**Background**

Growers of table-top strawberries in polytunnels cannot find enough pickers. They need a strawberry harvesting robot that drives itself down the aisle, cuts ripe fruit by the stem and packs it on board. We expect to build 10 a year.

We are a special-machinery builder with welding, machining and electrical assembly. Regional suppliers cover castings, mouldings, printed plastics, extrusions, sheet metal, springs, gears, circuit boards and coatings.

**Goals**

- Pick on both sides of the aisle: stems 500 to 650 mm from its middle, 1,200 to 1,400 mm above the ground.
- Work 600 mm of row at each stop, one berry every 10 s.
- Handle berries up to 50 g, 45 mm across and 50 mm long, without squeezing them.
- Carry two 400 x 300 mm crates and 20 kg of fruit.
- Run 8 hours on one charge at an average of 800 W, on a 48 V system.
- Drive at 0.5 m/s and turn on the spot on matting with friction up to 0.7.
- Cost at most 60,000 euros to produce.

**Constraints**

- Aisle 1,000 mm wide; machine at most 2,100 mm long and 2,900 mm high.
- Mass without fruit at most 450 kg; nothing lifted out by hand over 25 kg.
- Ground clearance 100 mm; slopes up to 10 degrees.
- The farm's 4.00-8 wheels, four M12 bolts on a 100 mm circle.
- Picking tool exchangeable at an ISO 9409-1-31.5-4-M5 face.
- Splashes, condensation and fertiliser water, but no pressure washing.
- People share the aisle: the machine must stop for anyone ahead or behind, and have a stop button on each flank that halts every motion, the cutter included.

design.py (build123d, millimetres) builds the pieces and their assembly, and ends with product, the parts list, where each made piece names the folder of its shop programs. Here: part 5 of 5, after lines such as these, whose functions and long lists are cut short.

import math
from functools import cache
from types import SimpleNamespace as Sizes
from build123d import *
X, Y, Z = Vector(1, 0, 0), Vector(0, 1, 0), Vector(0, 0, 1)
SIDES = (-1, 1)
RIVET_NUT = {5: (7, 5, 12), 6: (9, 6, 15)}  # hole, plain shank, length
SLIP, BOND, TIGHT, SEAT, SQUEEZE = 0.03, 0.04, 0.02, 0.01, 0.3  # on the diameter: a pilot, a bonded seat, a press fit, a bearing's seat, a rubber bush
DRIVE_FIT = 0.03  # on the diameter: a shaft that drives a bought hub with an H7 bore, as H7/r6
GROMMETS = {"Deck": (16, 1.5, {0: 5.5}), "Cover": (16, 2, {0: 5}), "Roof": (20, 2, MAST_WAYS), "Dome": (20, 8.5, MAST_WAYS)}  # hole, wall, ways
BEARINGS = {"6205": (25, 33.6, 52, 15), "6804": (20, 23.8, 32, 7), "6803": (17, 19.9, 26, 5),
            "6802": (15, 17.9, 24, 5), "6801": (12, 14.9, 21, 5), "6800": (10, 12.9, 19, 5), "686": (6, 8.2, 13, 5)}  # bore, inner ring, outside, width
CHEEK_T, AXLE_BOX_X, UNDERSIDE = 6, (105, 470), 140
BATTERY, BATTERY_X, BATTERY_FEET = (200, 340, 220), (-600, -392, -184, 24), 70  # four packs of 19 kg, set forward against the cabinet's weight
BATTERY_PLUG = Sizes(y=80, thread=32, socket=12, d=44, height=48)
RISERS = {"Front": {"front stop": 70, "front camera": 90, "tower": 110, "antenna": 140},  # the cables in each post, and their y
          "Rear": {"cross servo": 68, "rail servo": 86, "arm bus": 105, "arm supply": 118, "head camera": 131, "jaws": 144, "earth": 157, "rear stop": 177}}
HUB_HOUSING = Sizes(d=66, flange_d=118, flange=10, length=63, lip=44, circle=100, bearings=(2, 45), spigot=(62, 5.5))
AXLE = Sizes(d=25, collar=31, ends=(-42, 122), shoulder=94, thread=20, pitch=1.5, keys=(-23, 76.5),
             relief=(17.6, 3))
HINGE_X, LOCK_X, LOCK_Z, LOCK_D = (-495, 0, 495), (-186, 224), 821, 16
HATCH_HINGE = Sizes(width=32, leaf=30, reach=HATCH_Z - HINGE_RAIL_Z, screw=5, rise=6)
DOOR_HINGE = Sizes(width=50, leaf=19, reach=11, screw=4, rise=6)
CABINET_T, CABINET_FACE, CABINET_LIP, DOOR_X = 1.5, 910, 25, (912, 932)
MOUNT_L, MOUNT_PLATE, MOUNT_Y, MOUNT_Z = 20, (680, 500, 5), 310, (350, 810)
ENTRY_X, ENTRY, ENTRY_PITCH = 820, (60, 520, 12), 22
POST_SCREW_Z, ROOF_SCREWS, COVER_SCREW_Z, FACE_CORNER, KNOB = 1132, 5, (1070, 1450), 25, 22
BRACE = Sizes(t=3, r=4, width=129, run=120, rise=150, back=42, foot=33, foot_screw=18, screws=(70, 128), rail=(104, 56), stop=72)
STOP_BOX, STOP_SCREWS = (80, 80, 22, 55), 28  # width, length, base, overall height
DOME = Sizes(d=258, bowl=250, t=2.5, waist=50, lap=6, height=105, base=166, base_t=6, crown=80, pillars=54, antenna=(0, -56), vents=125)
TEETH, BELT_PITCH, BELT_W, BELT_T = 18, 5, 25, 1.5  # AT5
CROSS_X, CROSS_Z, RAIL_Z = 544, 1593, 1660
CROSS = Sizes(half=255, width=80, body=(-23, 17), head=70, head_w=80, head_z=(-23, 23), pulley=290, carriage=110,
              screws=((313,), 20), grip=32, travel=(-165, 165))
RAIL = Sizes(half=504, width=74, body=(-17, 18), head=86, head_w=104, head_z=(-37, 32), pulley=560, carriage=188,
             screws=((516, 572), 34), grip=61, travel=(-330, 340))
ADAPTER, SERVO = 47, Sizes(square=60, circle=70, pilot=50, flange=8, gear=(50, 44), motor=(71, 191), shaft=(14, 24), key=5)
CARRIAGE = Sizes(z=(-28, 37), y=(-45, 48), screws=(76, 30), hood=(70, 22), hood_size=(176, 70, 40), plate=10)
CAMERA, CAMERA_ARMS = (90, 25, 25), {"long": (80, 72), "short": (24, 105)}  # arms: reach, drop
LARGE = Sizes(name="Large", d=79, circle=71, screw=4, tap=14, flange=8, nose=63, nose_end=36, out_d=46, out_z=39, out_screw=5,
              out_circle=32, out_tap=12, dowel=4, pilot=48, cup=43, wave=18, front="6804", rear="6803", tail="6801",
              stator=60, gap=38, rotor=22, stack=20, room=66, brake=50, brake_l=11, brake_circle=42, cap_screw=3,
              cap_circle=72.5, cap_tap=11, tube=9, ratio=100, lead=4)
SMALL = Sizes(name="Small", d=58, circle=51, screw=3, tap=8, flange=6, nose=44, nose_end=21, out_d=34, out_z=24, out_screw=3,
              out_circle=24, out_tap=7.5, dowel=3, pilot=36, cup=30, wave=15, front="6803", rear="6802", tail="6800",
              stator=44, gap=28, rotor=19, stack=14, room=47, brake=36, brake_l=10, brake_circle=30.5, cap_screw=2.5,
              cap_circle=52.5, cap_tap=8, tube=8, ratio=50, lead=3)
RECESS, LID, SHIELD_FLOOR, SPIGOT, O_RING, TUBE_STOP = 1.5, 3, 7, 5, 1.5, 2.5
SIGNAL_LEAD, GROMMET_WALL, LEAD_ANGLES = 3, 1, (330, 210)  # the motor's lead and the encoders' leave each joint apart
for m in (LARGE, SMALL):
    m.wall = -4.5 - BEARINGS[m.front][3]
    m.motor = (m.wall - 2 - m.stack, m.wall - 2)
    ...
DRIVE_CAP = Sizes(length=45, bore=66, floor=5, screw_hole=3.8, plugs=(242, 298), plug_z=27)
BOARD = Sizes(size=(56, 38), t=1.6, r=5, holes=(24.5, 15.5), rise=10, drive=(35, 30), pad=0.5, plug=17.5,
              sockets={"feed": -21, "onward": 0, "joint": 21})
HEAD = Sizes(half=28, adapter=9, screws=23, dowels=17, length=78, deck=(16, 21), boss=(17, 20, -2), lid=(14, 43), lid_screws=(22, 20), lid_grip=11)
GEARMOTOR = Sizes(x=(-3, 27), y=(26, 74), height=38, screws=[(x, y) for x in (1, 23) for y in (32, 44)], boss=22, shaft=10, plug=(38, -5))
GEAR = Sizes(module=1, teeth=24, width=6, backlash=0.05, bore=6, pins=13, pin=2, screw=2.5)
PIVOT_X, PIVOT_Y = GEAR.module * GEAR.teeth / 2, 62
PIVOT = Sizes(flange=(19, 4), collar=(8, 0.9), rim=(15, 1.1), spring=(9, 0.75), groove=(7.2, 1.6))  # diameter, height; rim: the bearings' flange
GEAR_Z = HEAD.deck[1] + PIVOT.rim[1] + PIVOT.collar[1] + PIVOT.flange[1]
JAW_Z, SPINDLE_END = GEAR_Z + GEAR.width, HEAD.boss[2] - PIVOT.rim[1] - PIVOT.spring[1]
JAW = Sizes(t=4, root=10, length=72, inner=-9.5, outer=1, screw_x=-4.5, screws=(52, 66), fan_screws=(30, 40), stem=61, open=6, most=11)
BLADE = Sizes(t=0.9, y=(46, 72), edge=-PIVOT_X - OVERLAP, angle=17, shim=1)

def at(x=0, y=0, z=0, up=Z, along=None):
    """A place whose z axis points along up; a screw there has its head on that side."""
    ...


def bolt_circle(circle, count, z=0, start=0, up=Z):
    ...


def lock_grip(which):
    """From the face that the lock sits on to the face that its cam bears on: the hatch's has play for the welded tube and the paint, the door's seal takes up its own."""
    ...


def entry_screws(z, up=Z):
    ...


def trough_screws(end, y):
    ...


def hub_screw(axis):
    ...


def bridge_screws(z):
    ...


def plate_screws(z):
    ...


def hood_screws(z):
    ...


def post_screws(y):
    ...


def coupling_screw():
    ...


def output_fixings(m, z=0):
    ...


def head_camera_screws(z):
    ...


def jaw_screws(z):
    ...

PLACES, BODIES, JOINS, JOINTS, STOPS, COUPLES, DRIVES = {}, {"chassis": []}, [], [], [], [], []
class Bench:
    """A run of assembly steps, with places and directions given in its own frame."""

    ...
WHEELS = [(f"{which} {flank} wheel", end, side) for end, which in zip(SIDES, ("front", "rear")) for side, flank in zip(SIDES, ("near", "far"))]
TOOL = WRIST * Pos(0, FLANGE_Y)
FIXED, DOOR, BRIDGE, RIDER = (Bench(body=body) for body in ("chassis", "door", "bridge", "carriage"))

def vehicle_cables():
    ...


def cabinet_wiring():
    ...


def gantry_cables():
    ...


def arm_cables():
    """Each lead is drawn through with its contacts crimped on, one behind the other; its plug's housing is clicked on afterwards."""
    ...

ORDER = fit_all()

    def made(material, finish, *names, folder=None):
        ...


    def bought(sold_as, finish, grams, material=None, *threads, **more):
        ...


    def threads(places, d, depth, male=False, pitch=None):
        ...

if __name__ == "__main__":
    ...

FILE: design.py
    def module_pieces(m, size, watts, brake, grams):
        gear = f"hollow shaft strain wave gear size {size}, {m.ratio}:1, with crossed roller bearing"
        motor = f"frameless brushless motor {m.stator} mm, 48 V {watts} W"
        brake = f"spring-applied brake 48 V {brake} N m"
        encoder = f"dual absolute magnetic encoder kit {m.brake} mm, 19 bit"
        parts = {"circular spline": (gear, "steel", "steel C45"),
                 "flexspline": (gear, "steel", "steel C45", threads(output_fixings(m, m.out_z)[0], m.out_screw, m.out_tap)),
                 "wave generator": (gear, "steel", "steel C45"), "crossed rollers": (gear, "chrome", "bearing steel 100Cr6"),
                 "lip seal": (gear, "black rubber", "rubber NBR"), "stator": (motor, "copper", "copper"), "rotor": (motor, "nickel", "steel C45"),
                 "brake": (brake, "blackened steel", "steel C45"), "brake disc": (brake, "brass", "steel C45"),
                 "encoder reader": (encoder, "green plastic", "PBT-GF30"), "motor encoder ring": (encoder, "blackened steel", "steel C45"),
                 "output encoder ring": (encoder, "blackened steel", "steel C45"),
                 "preload spring": (f"bearing preload wave spring {BEARINGS[m.rear][2]} mm", "steel", "spring steel")}
        return {**{f"{m.name} {part}": bought(sold_as, finish, weight, *rest) for (part, (sold_as, finish, *rest)), weight in zip(parts.items(), grams)},
                **{f"{m.name} {where} bush": bought(f"rubber cable bush, bore {m.tube}, for a hole of {hole}", "black rubber", 0.6, "rubber EPDM")
                   for where, hole in (("shaft", m.bush), ("cap", m.mouth))},
                f"{m.name} O-ring": {"bought": f"ORING {m.groove}x{O_RING}"},
                **made(BAR, "aluminium", f"{m.name} joint housing", f"{m.name} end cap"), **made(BAR, "#d0307f anodised aluminium", f"{m.name} bearing shield"),
                **made("stainless steel 303", "stainless steel", f"{m.name} rotor shaft"), **made(BAR, "aluminium", f"{m.name} output shaft")}

    def axis_pieces(which, axis, grams, carriage_threads):
        sold_as = f"toothed belt axis AT5 x {BELT_W}, {2 * axis.half} long, ball guide size 15, with servo adapter"
        hub = threads([hub_screw(axis)], 5, 6)
        parts = {"axis": ("aluminium", "aluminium 6063-T6"), "belt": ("white plastic", "PA6"), "carriage": ("black paint", BAR, *carriage_threads),
                 "axis head": ("black paint", BAR, *([threads([s for side in SIDES for s in trough_screws(1, side * axis.head_w / 2)], 5, 12)] if axis is RAIL else [])),
                 "buffer": ("black rubber", "rubber NBR"), "idler": ("steel", "steel C45"), "drive pulley": ("steel", "steel C45", hub),
                 "servo adapter": ("aluminium", BAR, threads(bolt_circle(SERVO.circle, 4, ADAPTER, 45), 4, SERVO.flange))}
        if axis is CROSS:
            parts |= {"pulley": ("steel", "steel C45"), "axis end plate": ("aluminium", BAR)}
        return {f"{which} {part}": bought(sold_as, finish, weight, *rest) for (part, (finish, *rest)), weight in zip(parts.items(), grams)}

    def lock_pieces(which):
        sold_as, grip = f"quarter-turn cam lock M16, grip {round(lock_grip(which))}", lock_grip(which)
        return {f"{which} lock": bought(sold_as, "chrome", round(grip) + 6, "zinc", threads([at()], LOCK_D, grip - 1, True, 1)),
                f"{which} lock barrel": bought(sold_as, "nickel", round(grip / 2), "zinc"), f"{which} lock cam": bought(sold_as, "zinc steel", 13, "steel DC01")}

    def switch_pieces(name, sold_as, front, handle, grams):
        return {name: bought(sold_as, front, grams[0], "PC", threads([at()], 22, 14, True, 1)), name + " handle": bought(sold_as, handle, grams[1], "PC"),
                name + " contacts": bought(sold_as, "dark grey plastic", grams[2], "PA6", threads([at(z=-CABINET_T)], 22, 14.5, False, 1))}

    STEEL, PANEL, BAR, EXTRUDED = "mild steel S235", "aluminium 5052-H32", "aluminium 6061-T6", "aluminium 6063-T6"
    GREY, BLACK = "#d8d9d9 paint", "#2e2f31 plastic"
    STANDARDS = {"Cap screw": "ISO4762", "Button screw": "ISO7380", "Black screw": "ISO7380", "Set screw": "ISO4026", "Wheel bolt": "ISO4017",
                 "Tapping screw": "TAPPING", "Lock nut": "ISO10511", "Clinch nut": "CLINCH", "Dowel": "ISO2338", "Washer": "ISO7089"}
    WHEEL, GEARED = "wheel 4.00-8, lugged tyre on a steel rim, 4 x 100", "planetary servo gearmotor 48 V 400 W, 100:1, 110 N m at the output, with encoder and holding brake"
    AXIS_SERVO = "servo motor 48 V 400 W with absolute encoder, spring-applied brake 1.3 N m and planetary gear 5:1"
    JAW_SERVO = "servo gearmotor 48 V 20 W, 2.5 N m, with output flange, encoder on the output and plug, IP68"
    JAW_BEARING, HEAD_SENSOR = "flanged stainless ball bearing F686-2RS, 6 x 13 x 5", "stereo camera 12 V 2 W with lights, GMSL2 link and power over one coax, IP65"
    TOWER_UNIT, STOP_UNIT, JAW_COUPLING = "signal tower 24 V 5 W, three LED tiers", "emergency stop button in a box, two channels", "jaw coupling 30 mm, bores 10"

    pieces = {
        **made(STEEL, "#8f9192 paint", "Cross tube", "Low rail", "Hinge rail", "Top rail", "Front post", "Rear post", "Middle post", "Axle cheek",
               "Axle pan", "Axle pan lid", "Middle box"),
        **made(PANEL, "aluminium", "Deck clamp", "Battery tray", "Mounting plate", "Chain post", "Chain trough"),
        **made(PANEL, GREY, "Side panel", "Front panel", "Near face sheet", "Far face sheet", "Roof", "End cover", "Inner cover"),
        **made(PANEL, "#5b23a0 paint", "Hatch"), **made(PANEL, "white paint", "Stop brace", "Plain brace"), **made(PANEL, "black paint", "Dome plate"),
        **made("stainless steel 304", "stainless steel", "Deck", "Synchronising shaft", "Driven jaw", "Idle jaw", "Blade shim"),
        **made(BAR, "aluminium", "Crate guide", "Crate divider", "Hub housing", "Outer spacer", "Carriage plate", "Drive cap", "Centring ring"),
        **made(BAR, "#e0381e anodised aluminium", "Crate stop", folder="crate_guide"),
        **made(BAR, "black anodised aluminium", "Shoulder bracket", "Upper link", "Forearm plate", "Roll plate", "Wrist bracket", "Tool bracket", "Head adapter",
               "Head base"),
        **made("stainless steel 303", "stainless steel", "Jaw spindle"),
        **made("steel C45", "zinc steel", "Axle", "Wheel hub", "Inner spacer"),
        **made("steel DC01", "#e2e3e2 paint", "Cabinet shell", "Cabinet top", "Cabinet floor", "Cabinet door"),
        **made(EXTRUDED, "aluminium", "Front sill", "Rear sill", "Front ledge", "Rear ledge", "Outer upright", "Inner upright", "Roof rail", "Tie",
               "Cross beam", "Mast"),
        **made("ASA", "#3a3b3e plastic", "Dome bowl", "Dome lid"),
        **made("PA12", BLACK, "Near arm cover", "Far arm cover", "Shoulder cap", "Forearm cover", "Wrist cover", "Head lid"),
        **made("PA12", "#cfccc4 plastic", "Carriage hood", "Driven fan finger", "Idle fan finger"),
        **made("brass C360", "brass", "Jaw gear"), **made("stainless steel 420", "stainless steel", "Blade"),
        **made("silicone", "#3b6fd0 rubber", "Stem pad"), **made("FR4", "green", "Carrier board"),
        **module_pieces(LARGE, 17, 150, 0.5, (480, 200, 80, 18, 1, 200, 110, 120, 25, 12, 6, 11, 0.4)),
        **module_pieces(SMALL, 11, 40, 0.15, (150, 55, 30, 7, 1, 75, 35, 50, 13, 6, 2.5, 5, 0.35)),
        **axis_pieces("Cross", CROSS, (1900, 70, 400, 520, 7, 150, 270, 130, 165, 18), [threads(bridge_screws(RAIL_Z + RAIL.head_z[0] - CROSS_Z), 6, 11)]),
        **axis_pieces("Rail", RAIL, (2900, 130, 1100, 1100, 7, 170, 280, 130),
                      [threads(plate_screws(CARRIAGE.z[0]), 6, 10.8), threads(hood_screws(CARRIAGE.z[1]) + post_screws(CARRIAGE.y[0])[2:], 4, 11)]),
        **lock_pieces("Hatch"), **lock_pieces("Door"),
        **switch_pieces("Isolator", "main switch 100 A 60 V DC, lockable, with auxiliary contact", "#f2c200 plastic", "#b5121b plastic", (120, 40, 380)),
        **switch_pieces("Mode switch", "rotary switch 24 V, two positions", "light grey plastic", "black plastic", (45, 12, 110)),
        **{name: {"bought": f"{standard} {name[len(kind) + 1:].split(',')[0]}", "finish": "blackened steel" if kind == "Black screw" else "stainless steel"}
           for name in PLACES for kind, standard in STANDARDS.items() if name.startswith(kind + " ")},
        **{name: {"bought": "BEARING " + name.split()[1]} for name in PLACES if name.startswith("Bearing ")},
        **{f"Rivet nut M{d}": bought(f"knurled blind rivet nut M{d}, small countersunk head", "zinc steel", d - 3.2, STEEL, threads([at(z=-plain)], d, length - plain))
           for d, (_, plain, length) in RIVET_NUT.items()},
        **{f"Slot nut M{d}": bought(f"hammer nut slot 8, M{d}, with turning stop and sprung plunger", "zinc steel", 4, STEEL, threads([at(z=-1.3)], d, 6.7)) for d in (5, 6)},
        **{name: bought(sold_as, finish, grams, "PC-ABS") for name, sold_as, finish, grams in (
            ("Vision computer", "fanless vision computer 24 V 60 W with GMSL2 camera ports", "dark grey paint", 2800),
            ("Motion controller", "EtherCAT motion controller 24 V 10 W", "grey paint", 600),
            ("Safety controller", "safety controller 24 V 6 W with FSoE, two channels", "yellow plastic", 450),
            ("Network switch", "Ethernet switch 24 V 5 W", "blue paint", 450), ("Converter", "DC converter 48 V to 24 V 480 W", "aluminium", 1000),
            ("Twin servo drive", "two-axis servo drive 48 V 2 x 30 A, logic 24 V, with safe stop, safe torque off and brake outputs", "black paint", 1100),
            ("Jaw servo drive", "EtherCAT servo drive 48 V 3 A, logic 24 V, with safe torque off", "black paint", 350),
            ("Brake chopper", "braking clamp 58 V 20 A", "aluminium", 400), ("Contactor", "DC contactor 100 A with precharge, coil 24 V", "black plastic", 420),
            ("Main fuse", "fuse holder with fuse 80 A 80 V DC", "light grey plastic", 180), ("Terminal strip", "fused terminal strip, 48 V and 24 V", "grey plastic", 900))},
        **{f"{which} hinge{leaf}": bought(f"torque hinge {hinge.width} mm, 2 N m", "black paint", 30, "zinc")
           for which, hinge in (("Hatch", HATCH_HINGE), ("Door", DOOR_HINGE)) for leaf in ("", " leaf")},
        **{f"{colour} lamp": bought(TOWER_UNIT, finish, 70, "PC") for colour, finish in (("Green", "#7ed321 plastic"), ("Amber", "#f0a000 plastic"), ("Red", "#d6102a plastic"))},
        **{f"{name.title()} camera arm": bought(f"camera ball mount, reach {reach}, stud M6", "aluminium", 90, BAR, threads([at(reach, 24, -drop)], 6, 6, True))
           for name, (reach, drop) in CAMERA_ARMS.items()},
        "Tower stand": bought(TOWER_UNIT, "black plastic", 160, "PC"), "Tower cap": bought(TOWER_UNIT, "black plastic", 35, "PC"),
        "Tyre": bought(WHEEL, "black rubber", 3000, "rubber NR"), "Rim": bought(WHEEL, "#b9babd paint", 2200, STEEL),
        "Valve": bought(WHEEL, "black rubber", 4, "rubber EPDM"),
        "Wheel gearmotor": bought(GEARED, "black paint", 4800, BAR, threads(bolt_circle(HUB_HOUSING.circle, 4, -CHEEK_T, 45), 8, 18)),
        "Wheel gearmotor output": bought(GEARED, "steel", 250, "steel C45"), "Key": bought("parallel key DIN 6885 A 8 x 7 x 32", "steel", 13, "steel C45"),
        "Circlip": bought("circlip DIN 472 52 x 2", "blackened steel", 8, "spring steel", flexible=True),
        "Axle nut": {"bought": f"ISO10511 M{AXLE.thread}x{AXLE.pitch}", "finish": "zinc steel"}, "Lock case nut": {"bought": f"ISO4035 M{LOCK_D}x1"},
        "Battery": bought("lithium iron phosphate battery 51.2 V 40 Ah with protection, output switch and thermistors, IP65", "#27415f paint", 19000, "ABS V0",
                          threads([at(0, BATTERY_PLUG.y, BATTERY[2] + BATTERY_PLUG.socket)], BATTERY_PLUG.thread, BATTERY_PLUG.socket, True, 1.5)),
        "Battery plug": bought("keyed battery plug with fuse 30 A 80 V DC", "#d9541e plastic", 110, "PA6 V0",
                               threads([at(up=-Z)], BATTERY_PLUG.thread, BATTERY_PLUG.socket + 2, pitch=1.5)),
        "Braking resistor": bought("braking resistor 3.3 ohm 300 W, IP65", "aluminium", 800, BAR),
        "Obstacle scanner": bought("safety laser scanner 24 V 6 W, type 3, PL d, two safe outputs, IP65", "black plastic", 700, "PC"),
        "Rubber mount": bought("rubber mount 25 x 20, M6", "black rubber", 22, "rubber NR", threads([at(z=MOUNT_L), at(up=-Z)], 6, 9)),
        "Cable entry": bought("cable entry strip with 22 grommets and strain relief", "black plastic", 350, "PA6", threads(entry_screws(0, -Z), 4, ENTRY[2])),
        "Door seal": bought("door seal, hollow EPDM foam profile 10 x 24", "black rubber", 110, "foam"), "Beam cap": bought("profile end cap 80 x 40", "black plastic", 14, "PA6"),
        "Servo gear": bought(AXIS_SERVO, "aluminium", 750, BAR), "Servo motor": bought(AXIS_SERVO, "black paint", 1600, BAR),
        "Servo shaft": bought(AXIS_SERVO, "steel", 50, "steel C45"),
        "Coupling hub": bought(JAW_COUPLING, "aluminium", 25, BAR, threads([coupling_screw()], 4, 10)), "Coupling spider": bought(JAW_COUPLING, "#d0307f plastic", 3, "TPU"),
        "Cable chain": bought("energy chain 50 x 46, bend radius 90", "black plastic", 700, "PA6", flexible=True),
        "Servo drive": bought("miniature EtherCAT servo drive 48 V 10 A with functional safety, logic converter and Ethernet transformers", "dark grey plastic", 22, BAR),
        "Thermal pad": bought("self-adhesive thermal pad 35 x 30 x 0.65", "#8fb4d9 rubber", 1, "silicone"),
        "Board pillar": bought("hexagon spacer M2.5 x 10", "brass", 1.5, "brass C360", threads([at()], 2.5, DRIVE_CAP.floor, True), threads([at(z=BOARD.rise)], 2.5, 7.5)),
        "Dome pillar": bought("hexagon spacer M4 x 100", "nickel", 35, "brass C360", threads([at()], 4, 8, True), threads([at(z=DOME.height - 2 * DOME.t)], 4, 12)),
        "Angled plug": bought("angled M17 connector with plug, M12 foot", "nickel", 70, "zinc", threads([at()], 12, 6, True, 1.5)),
        "Feed-through": bought("keyed feed-through connector with plug, crimp insert for 12 poles or one coax", "nickel", 14, "brass C360"),
        "Cable gland": bought("cable gland M12 x 1.5", "black plastic", 2, "PA6", threads([at()], 12, 7, True, 1.5)),
        **{f"{where} grommet": bought(f"rubber grommet for a hole of {hole}, wall {wall}", "black rubber", round(0.7 + wall / 8, 1), "rubber EPDM")
           for where, (hole, wall, _) in GROMMETS.items()},
        **{f"{post} cable transit": bought("split cable transit, pierced to suit", "black rubber", 22, "rubber EPDM") for post in RISERS},
        "Edge trim": bought("edge protection strip for 2 mm sheet", "black rubber", 12, "rubber EPDM"),
        **{name: bought(f"slit rubber grommet, bore {lead}, for a hole of {lead + 2 * GROMMET_WALL}", "black rubber", lead / 25, "rubber EPDM")
           for name, lead in (("Lead grommet", SIGNAL_LEAD), ("Motor lead grommet", LARGE.lead))},
        "Jaw gearmotor": bought(JAW_SERVO, "black paint", 150, BAR, threads([at(x, y, HEAD.deck[0]) for x, y in GEARMOTOR.screws], 2.5, 7)),
        "Jaw shaft": bought(JAW_SERVO, "steel", 20, "stainless steel 303", threads(jaw_screws(GEAR_Z), GEAR.screw, PIVOT.flange[1])),
        "Jaw plug": bought(JAW_SERVO, "nickel", 12, "zinc"),
        "Jaw bearing inner ring": bought(JAW_BEARING, "chrome", 1, "stainless steel 420"),
        "Jaw bearing outer ring": bought(JAW_BEARING, "chrome", 2.2, "stainless steel 420"),
        "Pivot spring": bought("wave spring washer 6.2 x 9, free height 1.5, 20 N at 0.75", "stainless steel", 0.1, "stainless steel 304"),
        "Jaw washer": bought("large washer ISO 7093 M3", "stainless steel", 0.35, "stainless steel 304"),
        "Head camera": bought(HEAD_SENSOR, "dark grey paint", 60, BAR, threads(head_camera_screws(0), 3, 8)),
        "Camera plug": bought(HEAD_SENSOR, "nickel", 12, "zinc"),
        "Cover knob": bought(f"ball knob {KNOB} with stud M5 x 12", "stainless steel", 46, "stainless steel 303", threads([at()], 5, 12, True)),
        "Depth camera": bought("depth camera 12 V 3 W, GMSL2 link and power over one coax", "#aab4d4 paint", 75, BAR, threads([at()], 6, 7)),
        "Satellite antenna": bought("GNSS antenna and receiver with radio modem, 24 V 3 W", "white plastic", 60, "ASA", threads([at(up=-Z)], 5, 9)),
        "Aerial": bought("rod aerial with stud M6", "black plastic", 15, "ASA", threads([at()], 6, DOME.base_t - 0.5, True)),
        "Stop box": bought(STOP_UNIT, "black plastic", 90, "PC", threads([at(side * STOP_SCREWS, side * STOP_SCREWS, 0, -Z) for side in SIDES], 4, 10),
                           threads([at(up=-Z)], 12, 4, pitch=1.5)),
        "Stop box lid": bought(STOP_UNIT, "#f2e21c plastic", 130, "PC"), "Stop button": bought(STOP_UNIT, "#dc3545 plastic", 30, "PC"),
        "Cable rail": bought("cable tie rail", "black plastic", 14, "PA6", threads([at(0, side * BRACE.rail[1]) for side in SIDES], 4, 8)),
        "Crate": bought("berry crate 400 x 300", "#2f6420 plastic", 520, "PP", prop=True),
        "Punnet": bought("punnet for 500 g", "#ead9ac plastic", 30, "card", prop=True),
    }

    def seats(size, *spots):
        return {"features": [{"at": [d / 2, 0, z], "size": size} for d, z in spots]}

    tolerances = {"Axle": seats("js6", (AXLE.d + SEAT, HUB_HOUSING.bearings[1])), "Hub housing": seats("H7", (BEARINGS["6205"][2], 30)),
                  "Jaw spindle": seats("h6", (BEARINGS["686"][0] - SEAT, 8)),
                  "together": [["Driven jaw", "Jaw gear"], ["Idle jaw", "Jaw gear"]]}
    for m in (LARGE, SMALL):
        tolerances |= {f"{m.name} rotor shaft": seats("js6", (m.wave + DRIVE_FIT, 2), (BEARINGS[m.front][0] + SEAT, m.wall + 2), (BEARINGS[m.rear][0] + SEAT, m.floor - 2)),
                       f"{m.name} joint housing": seats("H7", (BEARINGS[m.front][2], m.wall + 2)), f"{m.name} bearing shield": seats("H7", (BEARINGS[m.rear][2], m.floor - 2))}

    stem = Bench(TOOL).point(0, PIVOT_Y + JAW.stem, JAW_Z + JAW.t + BLADE.shim)
    product = {
        "name": "Strawberry harvesting robot",
        "yearly": 10,
        "pieces": pieces,
        "bodies": BODIES,
        "joins": JOINS,
        # Each range is the joint's own; in the robot the controller also keeps the arm off the portal and the crates and, curled up, off itself
        "joints": JOINTS,
        "stops": STOPS,
        "couples": COUPLES,
        # Rated and peak are at low speed: the gantry's servos reach 1000 and 1500 mm/s at 3300 and 5000 rpm, with 300 and 250 N
        "drives": DRIVES,
        "tolerances": tolerances,
        "bends": [["Stem pad-1", "Stem pad-2"]],
        "slings": [["Cable chain-1", "bridge", "carriage"]],
        "rolls": {"along": [1, 0, 0], "wheels": [[name, f"Tyre-{k + 1}"] for k, (name, *_) in enumerate(WHEELS)]},
        "tools": [{"on": "Blade-1", "at": stem, "payload_kg": 0.05}],
        "carries": [{"on": ["Deck-1"], "newtons": 200}],
        # Supply rails
        #   48 V, 80 A: four packs in parallel, each with a 30 A fuse in its plug -> main fuse -> isolator -> terminal strip and converter
        #     a pack's output switch closes only while the isolator's auxiliary contact does, and within 0.5 V of a live line: locked off,
        #     the battery cables are dead, and the packs are charged in place at their own sockets; 48 V needs no protective earth
        #   48 V switched, 80 A: through both contactors in series -> three twin drives, the jaw drive (fused 4 A), the brake chopper,
        #     and the arm's supply (fused 10 A); every motor hangs on this rail
        #   24 V, 20 A: converter -> terminal strip -> computer, controllers, switch, tower, receiver, scanners, and by one grey jumper each
        #     the logic and brake outputs of the twin drives and the logic of the jaw drive
        #   12 V, 1 A: the vision computer's GMSL2 ports -> the three cameras, each over one coax, which also carries its data up to 15 m
        # Motors, brakes and encoders
        #   four wheels: twin drives 1 and 2, 30 A peak each, one hybrid cable a motor with its brake and encoder
        #   cross slide and rail: twin drive 3, hybrid cables with their brakes up the rear post; the rail's hangs in the loop to the bridge
        #   shoulder, elbow, roll, wrist: one miniature drive each on its carrier board, chained by "arm supply" and "arm bus" and then by
        #     links of 5 mm (2 x 0.75 mm2 and a screened quad); each makes its own logic supply, and its board switches the brake
        #     two leads run from each joint's reader to the board: motor and brake, and a screened one for encoders and thermistor;
        #     large joints 3.4 A rated and 8 A peak on 3 x 0.75 mm2, small ones 1 A and 2.5 A on 3 x 0.34 mm2
        #   jaws: the jaw drive, on the bus behind twin drive 1; its "jaws" cable carries the phases (1 A peak) and the output encoder
        #     through the feed-through to a plug on the head; braking resistor: the chopper
        # Sensors and stop circuit
        #   both stop buttons, both scanners (two channels each) and the mode switch -> safety controller -> all eleven axes over the bus (FSoE):
        #     the drives brake under control, then take safe torque off and let the brakes fall in; the jaws open as they stop
        #   a stop button also drops both contactors, 0.5 s later: no motor has power then, the shear's included; a scanner leaves them closed
        #   the scanners watch ahead and behind, 150 above the ground; every cable hangs higher
        #   the gantry's drives limit speed safely toward each end of travel, so that a carriage meets its buffer at 0.25 m/s at most
        #   cameras and receiver -> vision computer; tower -> motion controller; there is no fan
        "cables": [*vehicle_cables(), *cabinet_wiring(), *gantry_cables(), *arm_cables()],
        "order": ORDER,
        "show": [
            {"move": {"roll": -300}, "seconds": 1.2},
            {"move": {"rail": -290, "cross slide": 60, "shoulder": 10, "elbow": -5, "jaws": 4}, "seconds": 1},
            {"move": {"cross slide": 200, "shoulder": 28, "elbow": -18, "forearm roll": 25, "wrist": -5}, "seconds": 0.9},
            {"move": {"jaws": -6}, "seconds": 0.4},
            {"move": {"cross slide": 0, "shoulder": -10, "elbow": 5, "forearm roll": 0, "wrist": 10}, "seconds": 0.9},
            {"move": {"rail": -52, "shoulder": -35, "elbow": -24, "wrist": 29}, "seconds": 1},
            {"move": {"jaws": 4}, "seconds": 0.3},
            {"move": {"shoulder": -10, "elbow": 5, "wrist": 10}, "seconds": 0.6},
            {"move": {"rail": 260, "shoulder": 0, "elbow": 0, "wrist": 0, "jaws": 0}, "seconds": 1},
        ],
        "spec": {"grams": 375000, "size": [1830, None, 2580], "volts": 48, "watts": 800, "run_hours": 8, "use": "vehicle, outdoor",
                 "mates": [["Wheel hub-1", "PCD 100"]]},
    }
